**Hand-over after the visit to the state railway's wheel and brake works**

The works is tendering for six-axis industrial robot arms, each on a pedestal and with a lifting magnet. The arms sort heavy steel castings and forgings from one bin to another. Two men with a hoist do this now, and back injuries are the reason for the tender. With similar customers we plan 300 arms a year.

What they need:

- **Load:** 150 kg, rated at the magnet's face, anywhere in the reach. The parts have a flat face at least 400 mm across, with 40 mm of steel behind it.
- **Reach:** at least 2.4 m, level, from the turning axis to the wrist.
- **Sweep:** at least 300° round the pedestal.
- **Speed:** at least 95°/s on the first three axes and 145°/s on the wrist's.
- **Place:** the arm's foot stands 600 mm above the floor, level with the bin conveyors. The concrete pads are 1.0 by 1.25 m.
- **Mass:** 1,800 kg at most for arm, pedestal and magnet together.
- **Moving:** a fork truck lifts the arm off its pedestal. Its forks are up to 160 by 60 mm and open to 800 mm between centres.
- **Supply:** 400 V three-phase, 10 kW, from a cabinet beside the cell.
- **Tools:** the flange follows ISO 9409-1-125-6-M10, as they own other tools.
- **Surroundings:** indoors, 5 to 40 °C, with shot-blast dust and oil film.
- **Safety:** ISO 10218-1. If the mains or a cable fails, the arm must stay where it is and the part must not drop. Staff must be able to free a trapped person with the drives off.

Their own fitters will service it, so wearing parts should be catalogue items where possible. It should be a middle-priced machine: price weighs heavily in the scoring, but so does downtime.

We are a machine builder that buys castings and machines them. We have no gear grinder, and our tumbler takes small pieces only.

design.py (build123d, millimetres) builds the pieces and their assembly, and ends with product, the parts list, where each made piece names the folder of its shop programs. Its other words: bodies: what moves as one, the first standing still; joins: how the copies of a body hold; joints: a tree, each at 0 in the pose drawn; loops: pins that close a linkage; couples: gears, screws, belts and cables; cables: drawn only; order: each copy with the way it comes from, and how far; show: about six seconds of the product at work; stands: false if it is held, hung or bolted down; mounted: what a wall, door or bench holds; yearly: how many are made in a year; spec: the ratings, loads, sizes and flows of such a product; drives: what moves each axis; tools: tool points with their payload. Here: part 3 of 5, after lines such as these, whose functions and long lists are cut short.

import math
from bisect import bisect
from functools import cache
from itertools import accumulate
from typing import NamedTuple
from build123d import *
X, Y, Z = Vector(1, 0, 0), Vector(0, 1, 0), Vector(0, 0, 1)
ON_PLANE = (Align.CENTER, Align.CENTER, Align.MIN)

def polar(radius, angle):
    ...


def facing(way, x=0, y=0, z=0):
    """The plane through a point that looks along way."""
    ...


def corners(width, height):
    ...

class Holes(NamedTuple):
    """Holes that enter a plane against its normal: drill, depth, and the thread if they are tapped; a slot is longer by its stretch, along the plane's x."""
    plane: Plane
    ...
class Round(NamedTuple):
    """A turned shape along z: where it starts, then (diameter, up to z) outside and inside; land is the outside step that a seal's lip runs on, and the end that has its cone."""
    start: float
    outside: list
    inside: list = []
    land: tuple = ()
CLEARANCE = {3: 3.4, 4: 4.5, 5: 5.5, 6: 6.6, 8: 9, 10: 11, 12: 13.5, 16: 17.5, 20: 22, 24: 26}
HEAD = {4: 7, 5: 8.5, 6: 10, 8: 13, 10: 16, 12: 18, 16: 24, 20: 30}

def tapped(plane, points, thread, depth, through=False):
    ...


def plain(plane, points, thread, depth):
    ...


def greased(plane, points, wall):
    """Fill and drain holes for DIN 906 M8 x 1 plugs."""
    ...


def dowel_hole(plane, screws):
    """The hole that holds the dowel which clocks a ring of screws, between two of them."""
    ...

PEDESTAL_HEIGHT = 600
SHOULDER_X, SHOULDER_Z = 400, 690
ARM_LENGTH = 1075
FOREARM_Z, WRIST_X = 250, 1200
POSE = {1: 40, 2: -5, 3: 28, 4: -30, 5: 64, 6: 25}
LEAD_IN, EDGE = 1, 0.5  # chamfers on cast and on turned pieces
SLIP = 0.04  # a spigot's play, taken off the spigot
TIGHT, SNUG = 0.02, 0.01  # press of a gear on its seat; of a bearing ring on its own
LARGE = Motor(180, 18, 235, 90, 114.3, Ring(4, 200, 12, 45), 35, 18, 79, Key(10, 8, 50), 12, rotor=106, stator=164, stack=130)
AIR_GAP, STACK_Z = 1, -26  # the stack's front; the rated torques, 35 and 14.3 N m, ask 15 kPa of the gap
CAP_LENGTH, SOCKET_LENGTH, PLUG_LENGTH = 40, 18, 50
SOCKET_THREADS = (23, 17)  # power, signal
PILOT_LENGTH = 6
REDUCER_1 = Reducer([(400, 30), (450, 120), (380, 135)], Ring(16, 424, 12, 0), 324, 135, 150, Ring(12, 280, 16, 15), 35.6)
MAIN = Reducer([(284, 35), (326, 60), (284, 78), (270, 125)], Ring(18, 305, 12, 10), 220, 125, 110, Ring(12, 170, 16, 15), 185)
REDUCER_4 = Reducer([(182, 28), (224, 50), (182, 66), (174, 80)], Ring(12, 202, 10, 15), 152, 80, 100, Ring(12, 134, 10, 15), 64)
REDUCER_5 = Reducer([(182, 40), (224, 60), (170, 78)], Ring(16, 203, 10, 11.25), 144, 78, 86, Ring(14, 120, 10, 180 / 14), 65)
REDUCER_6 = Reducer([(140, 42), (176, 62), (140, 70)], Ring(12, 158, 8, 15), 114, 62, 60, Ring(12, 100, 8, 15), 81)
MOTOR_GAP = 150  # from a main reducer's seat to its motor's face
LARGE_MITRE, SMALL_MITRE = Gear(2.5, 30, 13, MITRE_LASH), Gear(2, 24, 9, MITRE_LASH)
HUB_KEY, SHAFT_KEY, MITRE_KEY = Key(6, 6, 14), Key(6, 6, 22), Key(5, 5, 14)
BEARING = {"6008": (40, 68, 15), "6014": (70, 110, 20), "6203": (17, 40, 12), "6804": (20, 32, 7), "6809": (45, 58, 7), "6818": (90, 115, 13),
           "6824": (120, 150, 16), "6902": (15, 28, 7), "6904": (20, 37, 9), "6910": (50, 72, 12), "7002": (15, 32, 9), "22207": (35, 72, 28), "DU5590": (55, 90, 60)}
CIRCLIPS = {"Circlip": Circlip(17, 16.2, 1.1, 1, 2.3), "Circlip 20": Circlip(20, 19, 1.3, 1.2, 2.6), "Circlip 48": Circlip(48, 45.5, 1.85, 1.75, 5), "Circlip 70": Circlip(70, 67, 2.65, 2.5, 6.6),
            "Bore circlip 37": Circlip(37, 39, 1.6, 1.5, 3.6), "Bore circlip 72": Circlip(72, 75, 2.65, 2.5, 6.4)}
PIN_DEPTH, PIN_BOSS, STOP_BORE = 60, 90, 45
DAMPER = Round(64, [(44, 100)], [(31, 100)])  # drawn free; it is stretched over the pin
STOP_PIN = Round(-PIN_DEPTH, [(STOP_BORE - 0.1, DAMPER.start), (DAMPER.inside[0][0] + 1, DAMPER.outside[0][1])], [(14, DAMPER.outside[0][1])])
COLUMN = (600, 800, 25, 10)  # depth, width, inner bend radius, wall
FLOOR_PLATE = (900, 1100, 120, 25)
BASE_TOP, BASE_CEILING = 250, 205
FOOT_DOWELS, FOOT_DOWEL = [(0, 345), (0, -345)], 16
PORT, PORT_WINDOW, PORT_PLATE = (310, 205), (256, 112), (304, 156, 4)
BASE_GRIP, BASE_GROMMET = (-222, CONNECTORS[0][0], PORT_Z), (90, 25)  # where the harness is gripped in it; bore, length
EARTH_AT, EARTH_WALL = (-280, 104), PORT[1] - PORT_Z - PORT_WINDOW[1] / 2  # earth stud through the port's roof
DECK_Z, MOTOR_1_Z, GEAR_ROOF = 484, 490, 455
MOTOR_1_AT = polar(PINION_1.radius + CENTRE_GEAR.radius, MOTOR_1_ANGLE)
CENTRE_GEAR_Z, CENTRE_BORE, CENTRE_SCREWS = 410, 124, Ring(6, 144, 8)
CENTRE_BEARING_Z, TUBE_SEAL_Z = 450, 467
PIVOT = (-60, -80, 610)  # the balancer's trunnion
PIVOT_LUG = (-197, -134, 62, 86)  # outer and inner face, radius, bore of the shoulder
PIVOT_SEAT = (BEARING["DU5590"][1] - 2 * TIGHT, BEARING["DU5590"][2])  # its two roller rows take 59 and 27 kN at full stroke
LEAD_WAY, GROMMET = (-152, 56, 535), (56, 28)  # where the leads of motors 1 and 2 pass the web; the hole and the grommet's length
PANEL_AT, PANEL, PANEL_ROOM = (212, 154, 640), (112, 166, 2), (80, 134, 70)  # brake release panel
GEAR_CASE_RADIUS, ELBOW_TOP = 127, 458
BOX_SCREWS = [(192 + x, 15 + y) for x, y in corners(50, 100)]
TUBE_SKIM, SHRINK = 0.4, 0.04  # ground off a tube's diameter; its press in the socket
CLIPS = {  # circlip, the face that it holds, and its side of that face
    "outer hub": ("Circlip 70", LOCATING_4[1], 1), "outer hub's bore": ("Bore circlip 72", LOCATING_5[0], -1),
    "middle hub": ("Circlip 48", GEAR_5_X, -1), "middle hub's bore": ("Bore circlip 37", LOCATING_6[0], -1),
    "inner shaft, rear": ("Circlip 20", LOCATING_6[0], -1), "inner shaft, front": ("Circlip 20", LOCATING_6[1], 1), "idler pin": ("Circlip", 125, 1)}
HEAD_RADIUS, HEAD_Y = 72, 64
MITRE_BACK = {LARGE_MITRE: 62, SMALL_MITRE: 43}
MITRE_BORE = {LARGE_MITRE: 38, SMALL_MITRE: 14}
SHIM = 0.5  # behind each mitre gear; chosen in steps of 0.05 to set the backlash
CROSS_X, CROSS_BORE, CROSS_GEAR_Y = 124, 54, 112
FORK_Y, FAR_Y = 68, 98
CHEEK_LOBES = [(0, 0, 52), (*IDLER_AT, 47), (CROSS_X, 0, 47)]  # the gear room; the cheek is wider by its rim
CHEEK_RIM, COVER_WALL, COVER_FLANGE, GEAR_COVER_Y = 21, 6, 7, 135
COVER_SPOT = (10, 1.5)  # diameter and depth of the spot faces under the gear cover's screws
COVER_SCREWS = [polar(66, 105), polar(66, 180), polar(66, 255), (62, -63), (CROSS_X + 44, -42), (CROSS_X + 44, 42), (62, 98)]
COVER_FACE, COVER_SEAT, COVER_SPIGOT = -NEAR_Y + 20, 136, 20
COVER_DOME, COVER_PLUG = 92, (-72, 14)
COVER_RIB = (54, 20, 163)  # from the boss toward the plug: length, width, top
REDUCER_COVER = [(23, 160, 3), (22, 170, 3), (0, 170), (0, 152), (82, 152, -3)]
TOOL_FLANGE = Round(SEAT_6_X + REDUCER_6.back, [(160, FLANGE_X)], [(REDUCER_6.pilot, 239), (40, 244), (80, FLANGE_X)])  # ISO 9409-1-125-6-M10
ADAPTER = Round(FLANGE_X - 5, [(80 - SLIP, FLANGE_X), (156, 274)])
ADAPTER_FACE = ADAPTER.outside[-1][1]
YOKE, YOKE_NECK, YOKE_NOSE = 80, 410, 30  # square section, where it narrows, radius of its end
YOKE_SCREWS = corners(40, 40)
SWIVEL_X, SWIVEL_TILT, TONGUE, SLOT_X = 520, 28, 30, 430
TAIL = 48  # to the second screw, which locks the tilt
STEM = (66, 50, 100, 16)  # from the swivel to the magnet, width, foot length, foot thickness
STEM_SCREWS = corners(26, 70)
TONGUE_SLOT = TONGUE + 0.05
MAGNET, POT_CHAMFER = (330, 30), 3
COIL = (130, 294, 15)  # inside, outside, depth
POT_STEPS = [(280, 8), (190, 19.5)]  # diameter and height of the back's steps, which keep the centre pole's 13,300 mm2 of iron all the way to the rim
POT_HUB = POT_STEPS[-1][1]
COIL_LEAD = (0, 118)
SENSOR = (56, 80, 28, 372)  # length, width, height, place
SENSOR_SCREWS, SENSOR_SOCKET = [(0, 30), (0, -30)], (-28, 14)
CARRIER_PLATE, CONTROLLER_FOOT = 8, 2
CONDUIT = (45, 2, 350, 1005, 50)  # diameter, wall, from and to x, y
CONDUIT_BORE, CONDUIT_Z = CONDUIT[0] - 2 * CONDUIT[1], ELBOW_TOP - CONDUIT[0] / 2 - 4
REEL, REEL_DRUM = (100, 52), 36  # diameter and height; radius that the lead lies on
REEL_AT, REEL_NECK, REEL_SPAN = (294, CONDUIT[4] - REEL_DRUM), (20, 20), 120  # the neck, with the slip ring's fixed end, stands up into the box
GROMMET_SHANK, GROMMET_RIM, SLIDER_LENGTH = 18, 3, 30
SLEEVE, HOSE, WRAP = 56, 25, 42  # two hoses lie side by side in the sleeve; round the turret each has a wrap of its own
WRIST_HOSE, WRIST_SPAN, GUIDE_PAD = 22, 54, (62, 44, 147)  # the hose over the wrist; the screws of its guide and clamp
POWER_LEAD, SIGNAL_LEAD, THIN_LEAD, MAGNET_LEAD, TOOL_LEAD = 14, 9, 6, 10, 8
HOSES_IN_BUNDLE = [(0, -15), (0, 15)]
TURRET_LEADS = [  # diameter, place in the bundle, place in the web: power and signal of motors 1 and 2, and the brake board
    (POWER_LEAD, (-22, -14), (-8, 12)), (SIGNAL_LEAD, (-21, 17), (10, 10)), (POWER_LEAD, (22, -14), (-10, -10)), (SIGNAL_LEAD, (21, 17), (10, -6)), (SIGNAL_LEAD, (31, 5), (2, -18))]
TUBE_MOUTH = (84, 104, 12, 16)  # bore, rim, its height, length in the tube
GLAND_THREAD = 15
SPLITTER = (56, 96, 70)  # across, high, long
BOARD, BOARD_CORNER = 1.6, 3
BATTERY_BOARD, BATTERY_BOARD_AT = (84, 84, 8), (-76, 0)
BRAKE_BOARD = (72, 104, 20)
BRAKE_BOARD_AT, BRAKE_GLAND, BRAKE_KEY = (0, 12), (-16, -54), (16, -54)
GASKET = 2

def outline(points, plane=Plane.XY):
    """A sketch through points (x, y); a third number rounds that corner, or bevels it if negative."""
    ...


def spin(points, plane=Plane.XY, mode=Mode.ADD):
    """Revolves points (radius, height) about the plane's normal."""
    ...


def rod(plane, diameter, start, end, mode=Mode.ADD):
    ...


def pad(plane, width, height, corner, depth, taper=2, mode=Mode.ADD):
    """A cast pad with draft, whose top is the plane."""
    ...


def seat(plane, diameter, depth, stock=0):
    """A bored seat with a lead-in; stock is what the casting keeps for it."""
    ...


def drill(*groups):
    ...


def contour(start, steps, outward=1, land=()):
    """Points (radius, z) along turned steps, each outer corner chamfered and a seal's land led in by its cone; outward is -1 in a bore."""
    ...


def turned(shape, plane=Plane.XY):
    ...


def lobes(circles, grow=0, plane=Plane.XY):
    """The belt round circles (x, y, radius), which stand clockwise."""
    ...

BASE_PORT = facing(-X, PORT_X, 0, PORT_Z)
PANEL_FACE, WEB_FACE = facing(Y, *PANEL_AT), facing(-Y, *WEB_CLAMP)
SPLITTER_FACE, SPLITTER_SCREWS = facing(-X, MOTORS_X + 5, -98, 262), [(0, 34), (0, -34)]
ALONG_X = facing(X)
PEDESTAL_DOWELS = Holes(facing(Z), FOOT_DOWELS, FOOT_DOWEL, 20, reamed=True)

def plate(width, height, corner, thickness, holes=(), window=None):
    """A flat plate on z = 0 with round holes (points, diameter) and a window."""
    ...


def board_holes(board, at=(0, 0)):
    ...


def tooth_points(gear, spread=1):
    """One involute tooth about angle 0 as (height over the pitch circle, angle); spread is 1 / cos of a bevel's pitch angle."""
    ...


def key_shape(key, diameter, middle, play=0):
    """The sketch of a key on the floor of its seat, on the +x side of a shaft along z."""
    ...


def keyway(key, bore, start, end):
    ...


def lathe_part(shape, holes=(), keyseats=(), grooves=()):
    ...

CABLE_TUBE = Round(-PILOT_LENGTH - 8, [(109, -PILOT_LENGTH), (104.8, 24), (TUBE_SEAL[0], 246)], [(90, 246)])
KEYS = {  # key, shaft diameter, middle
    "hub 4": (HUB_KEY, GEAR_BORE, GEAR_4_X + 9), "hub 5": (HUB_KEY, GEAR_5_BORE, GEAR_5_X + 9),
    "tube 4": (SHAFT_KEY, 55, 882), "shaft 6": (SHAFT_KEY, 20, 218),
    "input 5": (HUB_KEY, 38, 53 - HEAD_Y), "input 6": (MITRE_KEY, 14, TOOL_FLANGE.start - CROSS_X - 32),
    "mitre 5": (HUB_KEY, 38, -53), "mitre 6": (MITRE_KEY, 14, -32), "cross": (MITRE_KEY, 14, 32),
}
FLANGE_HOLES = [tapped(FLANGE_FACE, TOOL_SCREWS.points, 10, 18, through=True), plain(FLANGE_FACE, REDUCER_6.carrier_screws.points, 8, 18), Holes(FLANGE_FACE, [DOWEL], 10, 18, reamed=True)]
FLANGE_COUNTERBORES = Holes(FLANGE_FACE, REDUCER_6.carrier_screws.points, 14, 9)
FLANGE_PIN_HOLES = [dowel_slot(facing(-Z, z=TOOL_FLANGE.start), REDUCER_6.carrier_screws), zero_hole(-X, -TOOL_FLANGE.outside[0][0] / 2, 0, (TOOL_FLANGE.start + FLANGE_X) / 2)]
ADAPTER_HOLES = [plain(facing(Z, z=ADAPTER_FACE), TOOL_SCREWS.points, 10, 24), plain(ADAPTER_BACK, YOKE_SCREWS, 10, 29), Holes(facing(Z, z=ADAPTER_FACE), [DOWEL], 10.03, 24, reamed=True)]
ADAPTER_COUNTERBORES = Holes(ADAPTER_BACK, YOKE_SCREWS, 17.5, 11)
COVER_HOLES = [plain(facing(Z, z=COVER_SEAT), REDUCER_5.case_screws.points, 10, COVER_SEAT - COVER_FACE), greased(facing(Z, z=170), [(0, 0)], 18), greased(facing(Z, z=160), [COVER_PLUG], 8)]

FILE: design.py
# ---------------------------------------------------------------- wrist covers, flange and tool

def make_reducer_cover(stock=0):
    with BuildPart() as cover:
        rim, dome = REDUCER_5.flange / 2, COVER_DOME + stock
        shoulder = [(rim - 0.3, COVER_SEAT + stock), (dome + 0.6, COVER_SEAT + stock), (dome, 160)] if stock else [(rim - 0.3, COVER_SEAT), (dome, COVER_SEAT), (dome, 160, -3)]
        spin([(83, COVER_FACE - stock), (rim, COVER_FACE - stock), *shoulder, *REDUCER_COVER])
        toward = Vector(COVER_PLUG).normalized()
        pad(Plane(toward * COVER_RIB[0] / 2 + Z * COVER_RIB[2], toward, Z), *COVER_RIB[:2], 8, 6, 10)
        if not stock:
            seat(facing(-Z, z=COVER_FACE), REDUCER_5.spigot + SLIP, COVER_SPIGOT)
            drill(*COVER_HOLES)
    return cover.part


GEAR_COVER_HOLES = [plain(facing(Z, z=FAR_Y + COVER_FLANGE), COVER_SCREWS, 5, COVER_FLANGE), greased(facing(Z, z=GEAR_COVER_Y), [(CROSS_X + 38, 0), (-42, 0)], COVER_WALL)]
GEAR_COVER_SPOTS = Holes(GEAR_COVER_HOLES[0].plane.offset(COVER_SPOT[1]), COVER_SCREWS, *COVER_SPOT)
GUIDE_HOLES = tapped(facing(Z, *GUIDE_PAD), [(0, WRIST_SPAN / 2), (0, -WRIST_SPAN / 2)], 6, 9)


def make_gear_cover(stock=0):
    with BuildPart() as cover:
        extrude(lobes(CHEEK_LOBES, CHEEK_RIM + stock / 38, Plane.XY.offset(FAR_Y - stock)), amount=COVER_FLANGE + COVER_SPOT[1] + stock, dir=Z, taper=1.5)
        extrude(lobes(CHEEK_LOBES, COVER_WALL + 0.5, Plane.XY.offset(FAR_Y)), amount=GEAR_COVER_Y - FAR_Y, dir=Z, taper=1.5)
        fillet(cover.edges().group_by(Axis.Z)[-1], 5)
        pad(GUIDE_HOLES.plane, 26, WRIST_SPAN + 20, 8, GUIDE_PAD[2] - GEAR_COVER_Y + 2)
        extrude(lobes(CHEEK_LOBES, 0.5 + stock / 38, Plane.XY.offset(FAR_Y - stock)), amount=GEAR_COVER_Y - FAR_Y - COVER_WALL + stock, dir=Z, taper=1.5, mode=Mode.SUBTRACT)
        if not stock:
            drill(GEAR_COVER_SPOTS, *GEAR_COVER_HOLES, GUIDE_HOLES)
    return cover.part


def make_tool_flange():
    return lathe_part(TOOL_FLANGE, [*FLANGE_HOLES, FLANGE_COUNTERBORES, *FLANGE_PIN_HOLES])


def make_tool_adapter():
    return lathe_part(ADAPTER, [*ADAPTER_HOLES, ADAPTER_COUNTERBORES])


SENSOR_FACE = facing(-Y, SENSOR[3], -YOKE / 2)
YOKE_HOLES = [tapped(facing(-X, ADAPTER_FACE), YOKE_SCREWS, 10, 25), plain(facing(-Y, SWIVEL_X, -YOKE / 2), [(0, 0), (-TAIL, 0)], 16, YOKE), tapped(SENSOR_FACE, SENSOR_SCREWS, 5, 14), tapped(facing(Y, SENSOR[3], YOKE / 2), GUIDE_HOLES.points, 6, 14)]
YOKE_STEP = 12  # radius where the yoke narrows


def yoke_side():
    side = [(ADAPTER_FACE, YOKE / 2), (YOKE_NECK, YOKE / 2), (YOKE_NECK + YOKE_STEP, YOKE_NOSE, YOKE_STEP), (SWIVEL_X, YOKE_NOSE)]
    return side + [(p[0], -p[1], *p[2:]) for p in side[::-1]]


def make_tool_yoke():
    half = YOKE / 2
    with BuildPart() as yoke:
        extrude(outline(yoke_side(), Plane.XZ), amount=half, both=True)
        rod(facing(Y, SWIVEL_X), 2 * YOKE_NOSE, -half, half)
        with BuildSketch(Plane.XY.shift_origin((SLOT_X + 100, 0, 0))):
            SlotOverall(200, TONGUE_SLOT)
        extrude(amount=half, both=True, mode=Mode.SUBTRACT)
        drill(*YOKE_HOLES)
    return yoke.part


TAIL_AT = polar(TAIL, 180 - SWIVEL_TILT)
STEM_HOLES = [plain(facing(-Y, y=-TONGUE / 2), [(0, 0), TAIL_AT], 16, TONGUE), plain(facing(X, STEM[0]), [(y, z) for z, y in STEM_SCREWS], 10, STEM[3])]


def stem_side():
    length, width, _, _ = STEM
    with BuildSketch(Plane.XZ) as side:
        Rectangle(length, width, align=(Align.MIN, Align.CENTER))
        SlotCenterPoint((TAIL_AT[0] / 2, TAIL_AT[1] / 2), (0, 0), width)
        fillet(side.vertices().sort_by_distance((width / 8, width / 2, 0))[0], YOKE_STEP)
    return side.sketch


def make_magnet_stem():
    length, width, foot, thick = STEM
    with BuildPart() as stem:
        extrude(stem_side(), amount=TONGUE / 2, both=True)
        with Locations((length - thick / 2, 0, 0)):
            Box(thick, foot, width)
        drill(*STEM_HOLES)
    return stem.part


POT_BACK, POT_LEDGE = facing(-Z, z=-POT_HUB), facing(-Z, z=-POT_STEPS[0][1])
POT_EDGES = [(MAGNET[0], 0), *[(step, -height) for step, height in POT_STEPS], *[(size, MAGNET[1]) for size in COIL[:2]]]  # diameter and height of the broken edges
LEDGE_WALL = POT_STEPS[0][1] + MAGNET[1] - COIL[2]
POT_HOLES = [tapped(POT_BACK, [(y, z) for z, y in STEM_SCREWS], 10, 22)._replace(depth=POT_HUB + MAGNET[1]), Holes(POT_LEDGE, [COIL_LEAD[::-1]], 14.5, LEDGE_WALL, 16, 1.5, LEDGE_WALL)]


def make_magnet_pot():
    (diameter, thick), (inside, outside, depth) = MAGNET, COIL
    with BuildPart() as pot:
        Cylinder(diameter / 2, thick, align=ON_PLANE)
        chamfer(pot.edges().group_by(Axis.Z)[-1], POT_CHAMFER)
        for step, height in POT_STEPS:
            rod(Plane.XY, step, -height, 0)
        with BuildSketch(Plane.XY.offset(thick)):
            Circle(outside / 2)
            Circle(inside / 2, mode=Mode.SUBTRACT)
        extrude(amount=-depth, mode=Mode.SUBTRACT)
        for size, z in POT_EDGES:
            chamfer(pot.edges().filter_by(GeomType.CIRCLE).sort_by_distance((size / 2, 0, z))[0], EDGE)
        drill(*POT_HOLES)
    return pot.part


# ---------------------------------------------------------------- bought units

def ring(bore, outside, start, end):
    with BuildPart() as part:
        spin([(bore / 2, start), (outside / 2, start), (outside / 2, end), (bore / 2, end)])
    return part.part


def o_ring(bore, z, cord=3):
    with BuildPart() as part:
        with Locations((0, 0, z)):
            Torus((bore + cord) / 2, cord / 2)
    return part.part


GROOVE = (4, 2.4)  # for a cord of 3: width, depth


def face_groove(pilot, way):
    """The O-ring's groove round a pilot, in a face at z = 0 that looks along way."""
    spin([(pilot / 2 + 2, way), (pilot / 2 + 2 + GROOVE[0], way), (pilot / 2 + 2 + GROOVE[0], -way * GROOVE[1]), (pilot / 2 + 2, -way * GROOVE[1])], mode=Mode.SUBTRACT)


def make_face_ring(pilot, way):
    return o_ring(pilot + 5, -way * (GROOVE[1] - 1.5))


def sockets(motor):
    """Where the power and the signal socket stand on a motor's back."""
    return [(k * (motor.cap / 2 + 15), 0) for k in (1, -1)]


def motor_bearing(motor):
    return motor.shaft + 5, 2 * motor.shaft + 5, 14


def make_motor_housing(motor):
    size, back, (bore, outside, width) = motor.flange, -motor.length, motor_bearing(motor)
    with BuildPart() as housing:
        with BuildSketch():
            RectangleRounded(size - 2, size - 2, 10)
            with Locations(*corners(size, size)):
                RectangleRounded(size * 0.36, size * 0.36, size * 0.07, mode=Mode.SUBTRACT)
        extrude(amount=back)
        with BuildSketch():
            RectangleRounded(size, size, 10)
        extrude(amount=-motor.plate)
        turned(Round(0, [(motor.pilot - SLIP, 4)]))
        spin([(0, back), (motor.cap / 2, back), (motor.cap / 2, back - CAP_LENGTH, 6), (0, back - CAP_LENGTH)])
        for at, diameter in zip(sockets(motor), SOCKET_THREADS):
            rod(facing(Z, *at), diameter, back - SOCKET_LENGTH, back)
        room = motor.stator / 2
        spin([(0, 5), (bore / 2 + 0.2, 5), (bore / 2 + 0.2, -4), (outside / 2, -4), (outside / 2, -4 - width), (room, -4 - width), (room, back + 4 + width), (outside / 2, back + 4 + width), (outside / 2, back + 4),
              (bore / 2 + 1, back + 4), (bore / 2 + 1, back), (motor.cap / 2 - 4, back), (motor.cap / 2 - 4, back - CAP_LENGTH + 4), (0, back - CAP_LENGTH + 4)], mode=Mode.SUBTRACT)
        face_groove(motor.pilot, 1)
        drill(plain(Plane.XY, motor.screws.points, motor.screws.thread, motor.plate))
    return housing.part


def shaft_thread(motor):
    return tapped(facing(Z, z=motor.shaft_end), [(0, 0)], motor.end_thread, 24)


def make_motor_rotor(motor):
    collar = motor_bearing(motor)[0] - 0.1
    with BuildPart() as rotor:
        turned(Round(-motor.length - 28, [(12, 2 - motor.length), (collar, STACK_Z - motor.stack), (motor.rotor, STACK_Z), (collar, motor.shoulder), (motor.shaft, motor.shaft_end)]))
        extrude(key_shape(motor.key, motor.shaft, motor.shaft_end - 4 - motor.key.length / 2), amount=motor.key.height, dir=X)
        drill(shaft_thread(motor))
    return rotor.part


def make_motor_stator(motor):
    return ring(motor.rotor + 2 * AIR_GAP, motor.stator, STACK_Z - motor.stack, STACK_Z)


def make_motor_brake(motor):
    return ring(motor_bearing(motor)[0] + 0.4, motor.stator, 20 - motor.length, -0.7 * motor.length)


def make_motor_encoder(motor):
    return ring(12.2, motor.cap - 8, -motor.length - 30, -motor.length)


def make_motor_bearing(motor):
    bore, outside, width = motor_bearing(motor)
    return ring(bore, outside, 0, width)


def race(reducer):
    """The main bearings' outside diameter and width, and where the two begin."""
    width = round(reducer.length / 6)
    return min(d for d, _ in reducer.case) - 12, width, (13, reducer.length - width - 3)


CASE_DRAIN = greased(Plane((*polar(REDUCER_1.flange / 2, 101.25), 42), Z, polar(1, 101.25)), [(0, 0)], 64)  # at the foot of the grease room of axis 1


def make_reducer_case(reducer):
    outside, width, (first, second) = race(reducer)
    spigot_middle = reducer.back + (4.5 if reducer.case[2][1] - reducer.back < 12 else 8)
    with BuildPart() as case:
        turned(Round(4, [(d - SLIP * (k != 1), z) for k, (d, z) in enumerate(reducer.case)], [(outside, first + width), (reducer.carrier + 1, second), (outside, reducer.case[-1][1])]))
        r = reducer.spigot / 2
        spin([(r - GROOVE[1], spigot_middle - 2), (r + 1, spigot_middle - 2), (r + 1, spigot_middle + 2), (r - GROOVE[1], spigot_middle + 2)], mode=Mode.SUBTRACT)
        drill(plain(facing(Z, z=reducer.back), reducer.case_screws.points, reducer.case_screws.thread, reducer.back - reducer.front))
        if reducer is REDUCER_1:
            drill(CASE_DRAIN)
    return case.part


def make_case_ring(reducer):
    return o_ring(reducer.spigot - 2 * GROOVE[1], reducer.back + (4.5 if reducer.case[2][1] - reducer.back < 12 else 8))


def carrier_threads(reducer):
    screws = reducer.carrier_screws
    return tapped(facing(-Z), screws.points, screws.thread, 2.2 * screws.thread)


CARRIER_BORES = {  # (diameter, up to z), from the pilot's end
    REDUCER_1.pilot: [(105, 38), (171, 50), (200, REDUCER_1.length)],
    MAIN.pilot: [(46, MAIN.length)],
    REDUCER_4.pilot: [(58, 18), (85, REDUCER_4.length)],
    REDUCER_5.pilot: [(62, 62), (20, REDUCER_5.length)],
    REDUCER_6.pilot: [(0, 14), (42, REDUCER_6.length)],
}
INPUT_BEARINGS = {  # bore, outside, width, and where the two begin; the main reducers' inputs ride on their motors' shafts
    REDUCER_1.pilot: (160, 200, 20, (50, 113)), REDUCER_4.pilot: (68, 85, 10, (30, 69)), REDUCER_5.pilot: (45, 62, 10, (0, 51)), REDUCER_6.pilot: (25, 42, 9, (15, 53))}


BEND_HEADS = 12  # depth of the counterbores in the bend reducer's carrier


def make_reducer_carrier(reducer):
    screws = reducer.carrier_screws
    with BuildPart() as carrier:
        turned(Round(-PILOT_LENGTH, [(reducer.pilot - SLIP, 0), (reducer.carrier, reducer.length)]))
        for (diameter, end), (_, start) in zip(bores := CARRIER_BORES[reducer.pilot], [(0, -PILOT_LENGTH), *bores]):
            if diameter:
                rod(Plane.XY, diameter, start, end, Mode.SUBTRACT)
        face_groove(reducer.pilot, -1)
        drill(dowel_hole(facing(-Z), screws))
        if reducer is REDUCER_5:
            top = facing(Z, z=reducer.length)
            drill(plain(top, screws.points, screws.thread, reducer.length), Holes(top, screws.points, 17, BEND_HEADS))
        else:
            drill(carrier_threads(reducer))
    return carrier.part


def make_main_bearing(reducer):
    outside, width, _ = race(reducer)
    return ring(reducer.carrier + 0.1, outside, 0, width)


def make_input_bearing(reducer):
    bore, outside, width, _ = INPUT_BEARINGS[reducer.pilot]
    return ring(bore + 0.02, outside, 0, width)


def make_lip_seal(bore, outside, width, squeeze=0):
    lip, outside = bore / 2 - squeeze, outside + 2 * TIGHT
    with BuildPart() as seal:
        spin([(lip, 0), (outside / 2, 0), (outside / 2, width), (outside / 2 - 1.5, width), (outside / 2 - 1.5, 2), (bore / 2 + 2, 2), (bore / 2 + 2, width - 2), (lip, width - 2)])
    return seal.part


def make_reducer_seal(reducer):
    return make_lip_seal(reducer.carrier, race(reducer)[0], 8, squeeze=1.2)


SLEEVE_TOP = CENTRE_GEAR_Z - BASE_TOP
SLEEVE_THREADS = tapped(facing(Z, z=SLEEVE_TOP), CENTRE_SCREWS.points, 8, 18)
MOTOR_FACE, INPUT_TIP = MAIN.back + MOTOR_GAP, 20


def make_input_1():
    shoulder, (bore, _, width) = CENTRE_BEARING_Z - BASE_TOP, BEARING["6824"]
    return lathe_part(Round(38.1, [(170, 49.9), (160, SLEEVE_TOP), (CENTRE_BORE - TIGHT, shoulder), (bore - SNUG, shoulder + width)], [(104, shoulder + width)]), [SLEEVE_THREADS])


def make_main_input():
    top = MOTOR_FACE - LARGE.shoulder
    with BuildPart() as gear:
        turned(Round(INPUT_TIP, [(41, MAIN.length + 1), (58, top)], [(CLEARANCE[12], top)]))
        rod(Plane.XY, LARGE.shaft, MOTOR_FACE - LARGE.shaft_end - 1, top, Mode.SUBTRACT)
        keyway(LARGE.key, LARGE.shaft, MOTOR_FACE - LARGE.shaft_end, top)
    return gear.part


def make_input_4():
    with BuildPart() as sleeve:
        turned(Round(18.5, [(68, 100)], [(51, 54.5), (55 - TUBE_SKIM + 0.02, 100)]))
        keyway(SHAFT_KEY, 55, 56, 100)
    return sleeve.part


INPUT_6_APEX = TOOL_FLANGE.start - CROSS_X
INPUT_5_THREAD, INPUT_6_THREAD = tapped(facing(-Z, z=43 - HEAD_Y), [(0, 0)], 12, 24), tapped(facing(Z, z=INPUT_6_APEX - 20), [(0, 0)], 5, 11)


def make_input_5():
    return lathe_part(Round(43 - HEAD_Y, [(38 + TIGHT, MITRE_BACK[LARGE_MITRE] - HEAD_Y), (45, 61.5)]), [INPUT_5_THREAD], [KEYS["input 5"]])


def make_input_6():
    """The flange reducer's input is closed at its back, where no anvil reaches: its gear slides onto the key, and the end screw clamps it."""
    return lathe_part(Round(14.5, [(25, INPUT_6_APEX - MITRE_BACK[SMALL_MITRE]), (14 - SNUG, INPUT_6_APEX - 20)]), [INPUT_6_THREAD], [KEYS["input 6"]])


def mitre_front(gear):
    """From the apex to the face that the end washer bears on."""
    lean = math.sqrt(0.5)
    return 42 if gear is LARGE_MITRE else (gear.radius + 1.25 * gear.module * lean) * (1 - gear.width * lean / gear.radius)


def make_mitre(gear):
    """A mitre gear along z, with its apex at the origin."""
    r, lean, back, bore = gear.radius, math.sqrt(0.5), MITRE_BACK[gear] - SHIM, MITRE_BORE[gear]
    inner = 1 - gear.width * lean / r
    flank = tooth_points(gear, 1 / lean)
    flank = [(flank[0][0] - 0.4, flank[0][1]), *flank[-2:]] if len(flank) > 3 else [(flank[0][0] - 0.4, flank[0][1]), *flank[1:]]
    root = (r - 1.25 * gear.module * lean, r + 1.25 * gear.module * lean)
    front = [(25, root[1] * inner), (25, mitre_front(gear))] * (gear is LARGE_MITRE) + [(bore / 2, mitre_front(gear))]
    hub = [(29, root[1] + 6), (29, back - 1), (23, back - 1), (23, back)] if gear is LARGE_MITRE else [(15, root[1] + 4), (15, back - 2), (9.5, back - 2), (9.5, back)]
    with BuildPart() as mitre:
        spin([*front[::-1], (root[0] * inner, root[1] * inner), root, (root[0] - 4, hub[0][1] - 2 * (gear is LARGE_MITRE)), *hub, (bore / 2, back)])
        points = [Vector(*polar(r + h * lean, way * a), r - h * lean) for way in (-1, 1) for h, a in flank[::-way]]
        heel = sum(points, Vector()) / len(points)
        normal = Vector(lean, 0, lean)
        points = [p * (heel.dot(normal) / p.dot(normal)) for p in points]
        ends = [Wire([Edge.make_three_point_arc(*ps[:3]), Edge.make_line(ps[2], ps[3]), Edge.make_three_point_arc(*ps[3:]), Edge.make_line(ps[5], ps[0])]) for ps in ([p * k for p in points] for k in (0.995, inner + 0.005))]
        with PolarLocations(0, gear.teeth):
            add(Solid.make_loft(ends, ruled=True))
        keyway(HUB_KEY if gear is LARGE_MITRE else MITRE_KEY, bore, 0, back)
    return mitre.part


SHIMS = {LARGE_MITRE: ("Large shim", 46), SMALL_MITRE: ("Small shim", 19)}


def make_shim(gear):
    return ring(MITRE_BORE[gear] + 0.1, SHIMS[gear][1], MITRE_BACK[gear] - SHIM, MITRE_BACK[gear])


def make_circlip(size):
    """A ring that narrows toward its gap; without its lugs"""
    side, offset = -1 if size.inside else 1, size.width / 5
    seated, free = (0, size.root / 2), (-side * offset, size.root / 2 + side * (size.width - offset))
    with BuildPart() as clip:
        with BuildSketch():
            for (x, radius), mode in zip((free, seated)[::side], (Mode.ADD, Mode.SUBTRACT)):
                with Locations((x, 0)):
                    Circle(radius, mode=mode)
            Rectangle(size.size, size.size / (4 if size.inside else 8), align=(Align.MIN, Align.CENTER), mode=Mode.SUBTRACT)
        extrude(amount=size.thickness)
    return clip.part

def make_bearing_ring(number, outer):
    bore, outside, width = BEARING[number]
    split = bore + (0.68 if outer and number == "7002" else 0.32) * (outside - bore)
    r, track = split / 2 + 0.1 * outer, 0.15 * (outside - bore)
    race_side = [(r, width), *([] if number in ("6203", "7002") else [(r, 0.85 * width), (r + track, 0.6 * width), (r + track, 0.4 * width), (r, 0.15 * width)]), (r, 0)]
    with BuildPart() as part:
        spin((contour(0, [(outside, width)]) if outer else contour(0, [(bore, width)], -1)) + race_side)
    return part.part


def make_ball_set(number):
    bore, outside, width = BEARING[number]
    return ring(bore + 0.32 * (outside - bore) + 0.2, bore + 0.68 * (outside - bore), 1, width - 1)


def make_key(key):
    with BuildPart() as part:
        extrude(key_shape(key, key.height, 0), amount=key.height, dir=X)
    return part.part


BALANCER = (100, -145, 196, 32)  # cylinder, its rear and front, rod
JOURNAL = (BEARING["DU5590"][0], PIVOT[1] - PIVOT_LUG[0] - 0.4)
JOURNAL_THREAD = tapped(facing(-Y, y=-JOURNAL[1]), [(0, 0)], 20, 38)
EYE = (92, BEARING["22207"][1] - TIGHT, BEARING["22207"][2])  # outside, bore, width


def make_balancer_cylinder():
    diameter, rear, front, rod_size = BALANCER
    with BuildPart() as cylinder:
        spin([(0, rear), (diameter / 2, rear, 14), (diameter / 2, front - 30), (diameter / 2 - 5, front - 30), (diameter / 2 - 5, front, 4), (0, front)], ALONG_X)
        turned(Round(0, [(66, JOURNAL[1] + 0.4 - PIVOT_SEAT[1]), (JOURNAL[0] - SNUG, JOURNAL[1])]), facing(-Y))
        rod(facing(Z, rear + 45), 30, 0, diameter / 2 + 14)  # pressure gauge
        rod(ALONG_X, rod_size + 0.1, rear + 3, front, Mode.SUBTRACT)
        drill(JOURNAL_THREAD)
    return cylinder.part


def make_balancer_rod():
    outside, bore, width = EYE
    with BuildPart() as part:
        rod(ALONG_X, BALANCER[3], -390, -bore / 2 - 4)
        rod(facing(Y), outside, -width / 2, width / 2)
        rod(facing(Y), bore, -width, width, Mode.SUBTRACT)
    return part.part


def make_damper():
    return lathe_part(DAMPER)


def make_clamp(bore, span):
    """A saddle clamp on z = 0, for a hose along y."""
    with BuildPart() as clamp:
        Box(span + 18, 24, 5, align=ON_PLANE)
        rod(facing(Y, z=bore / 2 + 4), bore + 5, -12, 12)
        rod(facing(Y, z=bore / 2 + 4), bore, -12, 12, Mode.SUBTRACT)
        drill(plain(facing(Z, z=5), [(span / 2, 0), (-span / 2, 0)], 6, 5))
    return clamp.part


def make_tube_mouth():
    bore, rim, height, length = TUBE_MOUTH
    shank = CABLE_TUBE.inside[0][0] / 2 + TIGHT
    with BuildPart() as mouth:
        spin([(bore / 2, -length, 2), (shank, -length, -EDGE), (shank, 0), (rim / 2, 0), (rim / 2, height), (bore / 2, height, 9)])
    return mouth.part


def make_button():
    """A sealed push button that lies sunk in its guard collar."""
    with BuildPart() as button:
        spin([(0, -BRAKE_BOARD[2]), (8, -BRAKE_BOARD[2]), (8, 0), (11, 0), (11, 6, 1), (8, 6), (8, 3), (0, 3)])
    return button.part


def make_key_switch():
    with BuildPart() as switch:
        turned(Round(-BRAKE_BOARD[2], [(16, 0), (21, 8)]))
        with Locations((0, 0, 8)):
            Box(2, 8, 10, mode=Mode.SUBTRACT)
    return switch.part


def make_plug(thread):
    return lathe_part(Round(0, [(thread + 4, 22), (thread + 1, PLUG_LENGTH - 10), (max(thread - 5, 12), PLUG_LENGTH)], [(thread, 10)]))


def make_coil_socket():
    with BuildPart() as socket:
        add(make_hexagon(20, 5, shank=(16, 12)))
        rod(Plane.XY, 12, 5, SOCKET_LENGTH)
    return socket.part


def make_connector(length, width, screws):
    with BuildPart() as connector:
        add(plate(screws + 12, 44, 5, 4, [(corners(screws, 32), CLEARANCE[4])]))
        with BuildSketch(Plane.XY.offset(-24)):
            RectangleRounded(length - 0.6, width - 0.6, 3)
        extrude(amount=52)
        with BuildSketch(Plane.XY.offset(28)):
            RectangleRounded(length - 6, width - 6, 2)
        extrude(amount=-14, mode=Mode.SUBTRACT)
    return connector.part


def make_gland():
    with BuildPart() as gland:
        turned(Round(-GLAND_THREAD, [(16, 0), (17, 14)], [(10.2, 14)]))
        with BuildSketch():
            RegularPolygon(10, 6, major_radius=False)
            Circle(6, mode=Mode.SUBTRACT)
        extrude(amount=5)
    return gland.part


def cord_grip(shape, leads):
    """A split rubber plug with a hole for each lead (diameter, place); it is drawn free, larger than its seat."""
    end = shape.outside[-1][1]
    return lathe_part(shape, [Holes(facing(Z, z=end), [at], size, end - shape.start) for size, at in leads])


def make_web_grommet():
    return cord_grip(Round(0, [(GROMMET[0] + 1, GROMMET[1])]), [(size, at) for size, _, at in TURRET_LEADS])


def make_base_grommet():
    return cord_grip(Round(0, [(BASE_GROMMET[0] + 1, BASE_GROMMET[1])]), [*((HOSE, at) for at in HOSES_IN_BUNDLE), *((size, at) for size, at, _ in TURRET_LEADS)])


def make_conduit_grommet():
    """The rubber buffer that the slider rests on; the lead runs free through it."""
    return lathe_part(Round(-GROMMET_SHANK, [(CONDUIT_BORE + 1, 0), (CONDUIT[0], GROMMET_RIM)], [(TOOL_LEAD + 4, GROMMET_RIM)]))


HOSE_BORE, GROMMET_SIZE = WRIST_HOSE + 4, CONDUIT_BORE - 0.4
GROMMET_THREAD = tapped(facing(X, GROMMET_SIZE / 2, 0, -GROMMET_SHANK / 2), [(0, 0)], 5, (GROMMET_SIZE - HOSE_BORE) / 2 + 0.5, through=True)


def make_hose_grommet():
    """The flared mouth that the hose slides in."""
    bore, shank, rim = HOSE_BORE / 2, GROMMET_SIZE / 2, CONDUIT[0] / 2
    with BuildPart() as grommet:
        spin([(bore, -GROMMET_SHANK, -2), (shank, -GROMMET_SHANK, -LEAD_IN), (shank, 0), (rim, 0), (rim, GROMMET_RIM), (bore, GROMMET_RIM, 8)])
        drill(GROMMET_THREAD)
    return grommet.part


def make_hose_slider():
    """Grips the hose's rear end and the lead, and slides in the conduit."""
    return lathe_part(Round(0, [(CONDUIT_BORE - 1, SLIDER_LENGTH)], [(TOOL_LEAD, SLIDER_LENGTH / 3), (WRIST_HOSE, SLIDER_LENGTH)]))


REEL_OUTLET = facing(X, CONDUIT[2] - GROMMET_RIM - REEL_AT[0], REEL_DRUM, CONDUIT_Z - ELBOW_TOP)


def make_cable_reel():
    """Its case hangs under z = 0."""
    (diameter, height), (neck, neck_height) = REEL, REEL_NECK
    with BuildPart() as reel:
        with BuildSketch():
            SlotCenterToCenter(REEL_SPAN, 20, rotation=90)
        extrude(amount=-5)
        spin([(0, neck_height), (neck / 2, neck_height, -LEAD_IN), (neck / 2, 0), (diameter / 2, 0), (diameter / 2, -height, 6), (0, -height)])
        rod(REEL_OUTLET, 20, -REEL_OUTLET.origin.X, 0)
        drill(plain(Plane.XY, [(0, k * REEL_SPAN / 2) for k in (1, -1)], 6, 5), *[Holes(end, [(0, 0)], TOOL_LEAD + 1, 10) for end in (REEL_OUTLET, facing(Z, z=neck_height))])
    return reel.part


def make_splitter():
    with BuildPart() as splitter:
        add(plate(*SPLITTER[:2], 8, SPLITTER[2], [(SPLITTER_SCREWS, CLEARANCE[6])]))
    return splitter.part


def make_controller():
    with BuildPart() as controller:
        add(plate(76, 124, 4, CONTROLLER_FOOT, [([(x - 192, y - 15) for x, y in BOX_SCREWS], CLEARANCE[8])]))
        Box(76, 78, 100, align=ON_PLANE)
    return controller.part


def make_sensor():
    with BuildPart() as sensor:
        add(plate(*SENSOR[:2], 4, SENSOR[2], [(SENSOR_SCREWS, CLEARANCE[5])]))
        drill(Holes(facing(Z, z=SENSOR[2]), SENSOR_SCREWS, 10, 8))
        rod(facing(X, SENSOR[0] / 2, *SENSOR_SOCKET), 12, 0, 12)
    return sensor.part


def make_coil():
    return ring(COIL[0] + 0.4, COIL[1] - 0.4, 0, COIL[2] - 1)


def make_cap_screw(thread, length, head=None, height=None):
    head, height = head or HEAD[thread], height or thread
    with BuildPart() as screw:
        spin([(0, -length), (thread / 2 - 0.6, -length), (thread / 2, 0.6 - length), (thread / 2, 0), (head / 2, 0), (head / 2, 0.9 * height), (head / 2 - 0.1 * height, height), (0, height)])
        with BuildSketch(Plane.XY.offset(height)):
            RegularPolygon(0.4 * thread, 6, major_radius=False)
        extrude(amount=-0.55 * height, mode=Mode.SUBTRACT)
    return screw.part


def make_hexagon(across, height, bore=0, shank=(0, 0)):
    with BuildPart() as part:
        with BuildSketch():
            RegularPolygon(across / 2, 6, major_radius=False)
            if bore:
                Circle(bore / 2, mode=Mode.SUBTRACT)
        extrude(amount=height)
        if shank[0]:
            rod(Plane.XY, shank[0], -shank[1], 0)
    return part.part


def make_lock_nut():
    with BuildPart() as nut:
        add(make_hexagon(24, 14.8, 16))
        spin([(8, 14.8), (11.3, 14.8), (11.3, 17.9), (9.6, 19.6), (8, 19.6)])
    return nut.part


DOWELS = {6: 12, 10: 20, FOOT_DOWEL: 40}  # ISO 2338: diameter, length


def make_dowel(size):
    with BuildPart() as pin:
        spin([(0, 0), (size / 2, 0, -size / 10), (size / 2, DOWELS[size], -size / 10), (0, DOWELS[size])])
    return pin.part


def make_set_screw(thread, length):
    with BuildPart() as screw:
        rod(Plane.XY, thread, -length, 0)
        with BuildSketch():
            RegularPolygon(thread / 4, 6, major_radius=False)
        extrude(amount=-3.5, mode=Mode.SUBTRACT)
    return screw.part


def make_clinch_nut():
    with BuildPart() as nut:
        spin([(2.5, -0.9), (3.2, -0.9), (3.2, 0), (4.35, 0), (4.35, 2), (2.5, 2)])
    return nut.part


# ---------------------------------------------------------------- where each copy stands, in the order of assembly

PEDESTAL = Rot(0, 0, -POSE[1])
TURRET = Pos(0, 0, PEDESTAL_HEIGHT)
BASE = TURRET * PEDESTAL
ARM = TURRET * Pos(SHOULDER_X, 0, SHOULDER_Z) * Rot(0, POSE[2], 0)
ELBOW = ARM * Pos(0, 0, ARM_LENGTH) * Rot(0, POSE[3], 0)
FOREARM_AT = ELBOW * Pos(0, 0, FOREARM_Z)
WRIST = FOREARM_AT * Pos(WRIST_X, 0, 0) * Rot(POSE[4], 0, 0)
HAND = WRIST * Rot(0, POSE[5], 0)
TOOL = HAND * Rot(POSE[6], 0, 0)
SWIVEL = TOOL * Pos(SWIVEL_X, 0, 0) * Rot(0, -SWIVEL_TILT, 0)
FLIP = Rot(180, 0, 0)

SCREWS = {  # ISO 4762: thread, length
    "Turret reducer screw": (12, 110), "Base screw": (16, 70), "Centre gear screw": (8, 45), "Fork pocket screw": (12, 25), "Connector plate screw": (6, 16), "Connector screw": (4, 8),
    "Large motor screw": (12, 35), "End screw M12": (12, 25), "Main reducer screw": (12, 45), "Lower arm screw": (16, 65), "Stop pin screw": (12, 180), "Trunnion end screw": (20, 35),
    "Panel screw": (5, 12), "Clamp screw": (6, 16), "Forearm screw": (10, 35), "Small motor screw": (8, 25), "Pinion end screw": (8, 25), "Roll reducer screw": (10, 40), "Wrist screw": (10, 40),
    "Trunnion screw": (6, 50), "Cartridge screw": (6, 16), "Gear cover screw": (5, 16), "Bend carrier screw": (10, 80), "Reducer cover screw": (10, 50), "Flange reducer screw": (8, 30),
    "Flange screw": (8, 25), "Adapter screw": (10, 40), "Yoke screw": (10, 40), "Magnet screw": (10, 35), "Swivel screw": (16, 100), "Sensor screw": (5, 30), "Short clamp screw": (6, 12),
    "Box screw": (8, 20), "Splitter screw": (6, 80), "Retainer screw": (6, 16), "Earth screw": (8, 50), "Draw bolt": (12, 130), "Neck screw": (4, 12), "Mitre end screw": (5, 12),
}
WASHERS = {5: (5.5, 18, 2), 6: (6.6, 22, 2), 8: (9, 28, 3), 12: (13.5, 44, 4), 20: (22, 72, 6)}  # DIN 440: bore, outside, thickness
PLACES, BODIES, JOINS = {}, {"base": []}, []


def on(frame, plane, at=(0, 0), lift=0, turn=0):
    return frame * Location(plane) * Pos(*at, lift) * Rot(0, 0, turn)


def point(frame, *at):
    return [round(v, 4) for v in (frame * Pos(*at)).position]


def way(frame, along=Z):
    return [round(v, 7) for v in (frame * Pos(along)).position - frame.position]


def mesh(first, turn, toward, second):
    """The turn of a gear that meshes with a turned one, which sees it at the angle toward."""
    return toward + 180 + ((toward - turn) * first.teeth + 180) / second.teeth


def place(name, body, *spots):
    copies = [f"{name}-{len(PLACES.get(name, [])) + k + 1}" for k in range(len(spots))]
    PLACES.setdefault(name, []).extend(spots)
    BODIES.setdefault(body, []).extend(copies)
    return copies


def last(name):
    return f"{name}-{len(PLACES[name])}"


def put(copies, frame, along, travel):
    return {"put": copies, "from": way(frame, along), "travel": travel}


def fit(name, body, *spots, along=Z, travel=100, join=None):
    """Places copies of a piece that come in along one of their own axes; join is (piece, kind)."""
    copies = place(name, body, *spots)
    JOINS.extend([copy, last(join[0]), join[1]] for copy in copies if join)
    return put(copies, spots[0], along, travel)


def screws(name, body, frame, holes, grip=0):
    return fit(name, body, *[on(frame, holes.plane, at, grip) for at in holes.points], travel=SCREWS[name][1] + 5)


def sidelong(name, body, spots, frame, travel, aside):
    """Copies that come in from the side under what overhangs them, one by one, and then go down their own axes."""
    steps = []
    for spot in spots:
        offset = (frame.inverse() * spot).position
        steps.append({"put": place(name, body, spot), "path": [[travel * v for v in way(spot)], way(frame, aside(offset) * 400)]})
    return steps


def ring_screws(name, body, frame, holes, grip):
    centre = on(frame, holes.plane, lift=grip)
    return sidelong(name, body, [centre * Pos(*at) for at in holes.points], centre, SCREWS[name][1] + 2, Vector.normalized)


def plugs(body, frame, holes):
    return fit("Grease plug", body, *[on(frame, holes.plane, at) for at in holes.points], travel=20)


def group(steps, frame, along, travel):
    """What is built on the bench first, and then goes in as one."""
    name = f"with {steps[0].get('group') or steps[0]['put'][0]}"
    return [{"group": name, "steps": steps}, put(["@" + name], frame, along, travel)]


def end_screw(name, body, face):
    thread = SCREWS[name][0]
    return [fit(f"End washer M{thread}", body, face, travel=30), fit(name, body, face * Pos(0, 0, WASHERS[thread][2]), travel=40)]


def key(name, body, frame):
    shape, diameter, middle = KEYS[name]
    piece = {HUB_KEY: "Hub key", SHAFT_KEY: "Shaft key", MITRE_KEY: "Mitre key"}[shape]
    return fit(piece, body, frame * Pos((diameter - shape.height) / 2, 0, middle), along=X, travel=8)


def mitre(gear, body, frame, shaft, key_name, key_frame, screw="Mitre end screw"):
    """Shim, key, mitre gear and end screw on a shaft; frame stands on the gear's apex, and shaft is the piece that it is pressed on, or None where it slides on."""
    steps = [fit(SHIMS[gear][0], body, frame, along=-Z, travel=60), key(key_name, body, key_frame),
             fit("Large mitre gear" if gear is LARGE_MITRE else "Small mitre gear", body, frame, along=-Z, travel=60, join=shaft and (shaft, "press"))]
    return steps + (end_screw(screw, body, frame * Pos(0, 0, mitre_front(gear)) * FLIP) if screw else [])


def dowel(body, frame, holes, held_by):
    """The dowel that enters this slot, pressed into the piece that faces it."""
    size = round(holes.drill)
    return fit(f"Dowel {size}", body, on(frame, holes.plane, holes.points[0], -size), along=-Z, travel=2 * size, join=(held_by, "press"))


def stop_pin(body, frame, face):
    spot = on(frame, face)
    pin = [{"put": place("Stop pin", body, spot)}, fit("Damper", body, spot, travel=40, join=("Stop pin", "press"))]
    return [*group(pin, spot, Z, PIN_DEPTH + 10), fit("Stop pin screw", body, spot * Pos(0, 0, STOP_PIN.outside[-1][1]), travel=190)]


def seal(name, body, frame, start, seat_of, along, travel=60):
    return fit(name, body, frame * Pos(0, 0, start), along=along, travel=travel, join=(seat_of, "press"))


def circlip(name, body, frame, groove_of, travel, along=None):
    """A circlip against the face that it holds; it comes from its own side of that face, unless along says otherwise."""
    clip, face, side = CLIPS[name]
    return fit(clip, body, frame * Pos(0, 0, min(face, face + side * CIRCLIPS[clip].thickness)) * Rot(0, 0, 90), along=along or Z * side, travel=travel, join=(groove_of, "snap"))


def bearing(number, frame, start, outer, inner, along, travel=60, balls=None):
    """Both rings of a ball bearing; outer and inner are (body, the piece that the ring is pressed to, or None where it slides on)."""
    copies = [place(f"Bearing {number} {side} ring", body, frame * Pos(0, 0, start))[0] for side, (body, _) in (("outer", outer), ("inner", inner))]
    JOINS.extend([copy, piece, "press"] for copy, (_, piece) in zip(copies, (outer, inner)) if piece)
    return put(copies + (place(f"Bearing {number} balls", balls, frame * Pos(0, 0, start)) if balls else []), frame, along, travel)


def motor(size, frame, fixed, turning, turn=0, floating=()):
    """The parts of one servo motor; floating names the bodies of its bearings, where they carry a share of the rotor's turn."""
    name, width = "Large motor" if size is LARGE else "Small motor", motor_bearing(size)[2]
    copies = [place(f"{name} {part}", fixed, frame)[0] for part in ("housing", "stator", "brake", "encoder", "O-ring")]
    for body, z in zip([*floating, fixed, fixed], (-4 - width, 4 - size.length)):
        copies += place(f"{name} bearing", body, frame * Pos(0, 0, z))
    return {"put": copies + place(f"{name} rotor", turning, frame * Rot(0, 0, turn))}


def motor_plugs(size, frame, body):
    spots = [frame * Pos(x, y, 10 - size.length - SOCKET_LENGTH) * FLIP for x, y in sockets(size)]
    return put(place("Motor plug", body, spots[0]) + place("Signal plug", body, spots[1]), spots[0], Z, 30)


def reducer(name, size, case, carrier, drive):
    """The parts of one cycloidal reducer; case, carrier and drive are (body, place)."""
    copies = [place(f"{name} {part}", *case)[0] for part in ("case", "case O-ring")] + place(f"{name} seal", case[0], case[1] * Pos(0, 0, 4.5))
    copies += place(f"{name} bearing", case[0], *[case[1] * Pos(0, 0, z) for z in race(size)[2]])
    if size.pilot in INPUT_BEARINGS:
        copies += place(f"{name} input bearing", carrier[0], *[carrier[1] * Pos(0, 0, z) for z in INPUT_BEARINGS[size.pilot][3]])
    if size is REDUCER_4:
        copies += place(f"{name} input seal", carrier[0], carrier[1] * Pos(0, 0, 19.5))
    return {"put": copies + [place(f"{name} {part}", *carrier)[0] for part in ("carrier", "carrier O-ring")] + place(f"{name} input", *drive)}


def board(name, size, body, frame, plate_name, sheet):
    """A board on four stand-offs that are pressed into its plate; frame is the plate's far face, looking at the board."""
    spots = [frame * Pos(x, y, 0) for x, y in board_holes(size)]
    height = size[2]
    steps = [fit(f"Stand-off {height}", body, *spots, along=-Z, travel=20, join=(plate_name, "press"))]
    steps.append(fit(name, body, frame * Pos(0, 0, height), travel=30))
    return [*steps, fit("Board screw", body, *[spot * Pos(0, 0, height + BOARD) for spot in spots], travel=12)]


def gland(body, spot, sheet=None):
    steps = [fit("Cable gland", body, spot, travel=20)]
    return steps + [fit("Gland nut", body, spot * Pos(0, 0, -sheet) * FLIP, travel=GLAND_THREAD + 5)] if sheet else steps


def pedestal():
    walls = [PEDESTAL * Rot(0, 0, turn) * Pos(COLUMN[0] / 2, 0, FLOOR_PLATE[3]) * Location(Plane((0, 0, 0), x_dir=-Y, z_dir=-X)) for turn in (0, 180)]
    steps = [{"put": place("Floor plate", "base", PEDESTAL)}, *[fit("Pedestal wall", "base", wall, along=Y, travel=100, join=("Floor plate", "weld")) for wall in walls], fit("Pedestal top", "base", BASE)]
    JOINS.extend([["Pedestal wall-1", "Pedestal wall-2", "weld"], ["Pedestal top-1", "Pedestal wall-1", "weld"], ["Pedestal top-1", "Pedestal wall-2", "weld"]])
    return [*steps, fit("Dowel 16", "base", *[BASE * Pos(x, y, -PEDESTAL_DOWELS.depth) for x, y in FOOT_DOWELS], travel=30, join=("Pedestal top", "press"))]


AXIS_1 = TURRET * Pos(0, 0, BASE_TOP)
MOTOR_1 = on(TURRET, facing(-Z, *MOTOR_1_AT, MOTOR_1_Z), turn=90)
PORT_FACE = on(BASE, BASE_PORT, lift=GASKET)
BATTERY_AT = PORT_FACE * Pos(*BATTERY_BOARD_AT, PORT_PLATE[2]) * FLIP
EARTH_STUD = BASE * Pos(*EARTH_AT, PORT[1] - EARTH_WALL) * FLIP
PANEL_FRAME = on(TURRET, PANEL_FACE, lift=GASKET)
BRAKE_AT = PANEL_FRAME * Pos(*BRAKE_BOARD_AT, PANEL[2]) * FLIP
GRIP_AT = on(BASE, facing(X, *BASE_GRIP))
TUBE_ENDS = [BASE_TOP + CABLE_TUBE.start, BASE_TOP + CABLE_TUBE.outside[-1][1]]
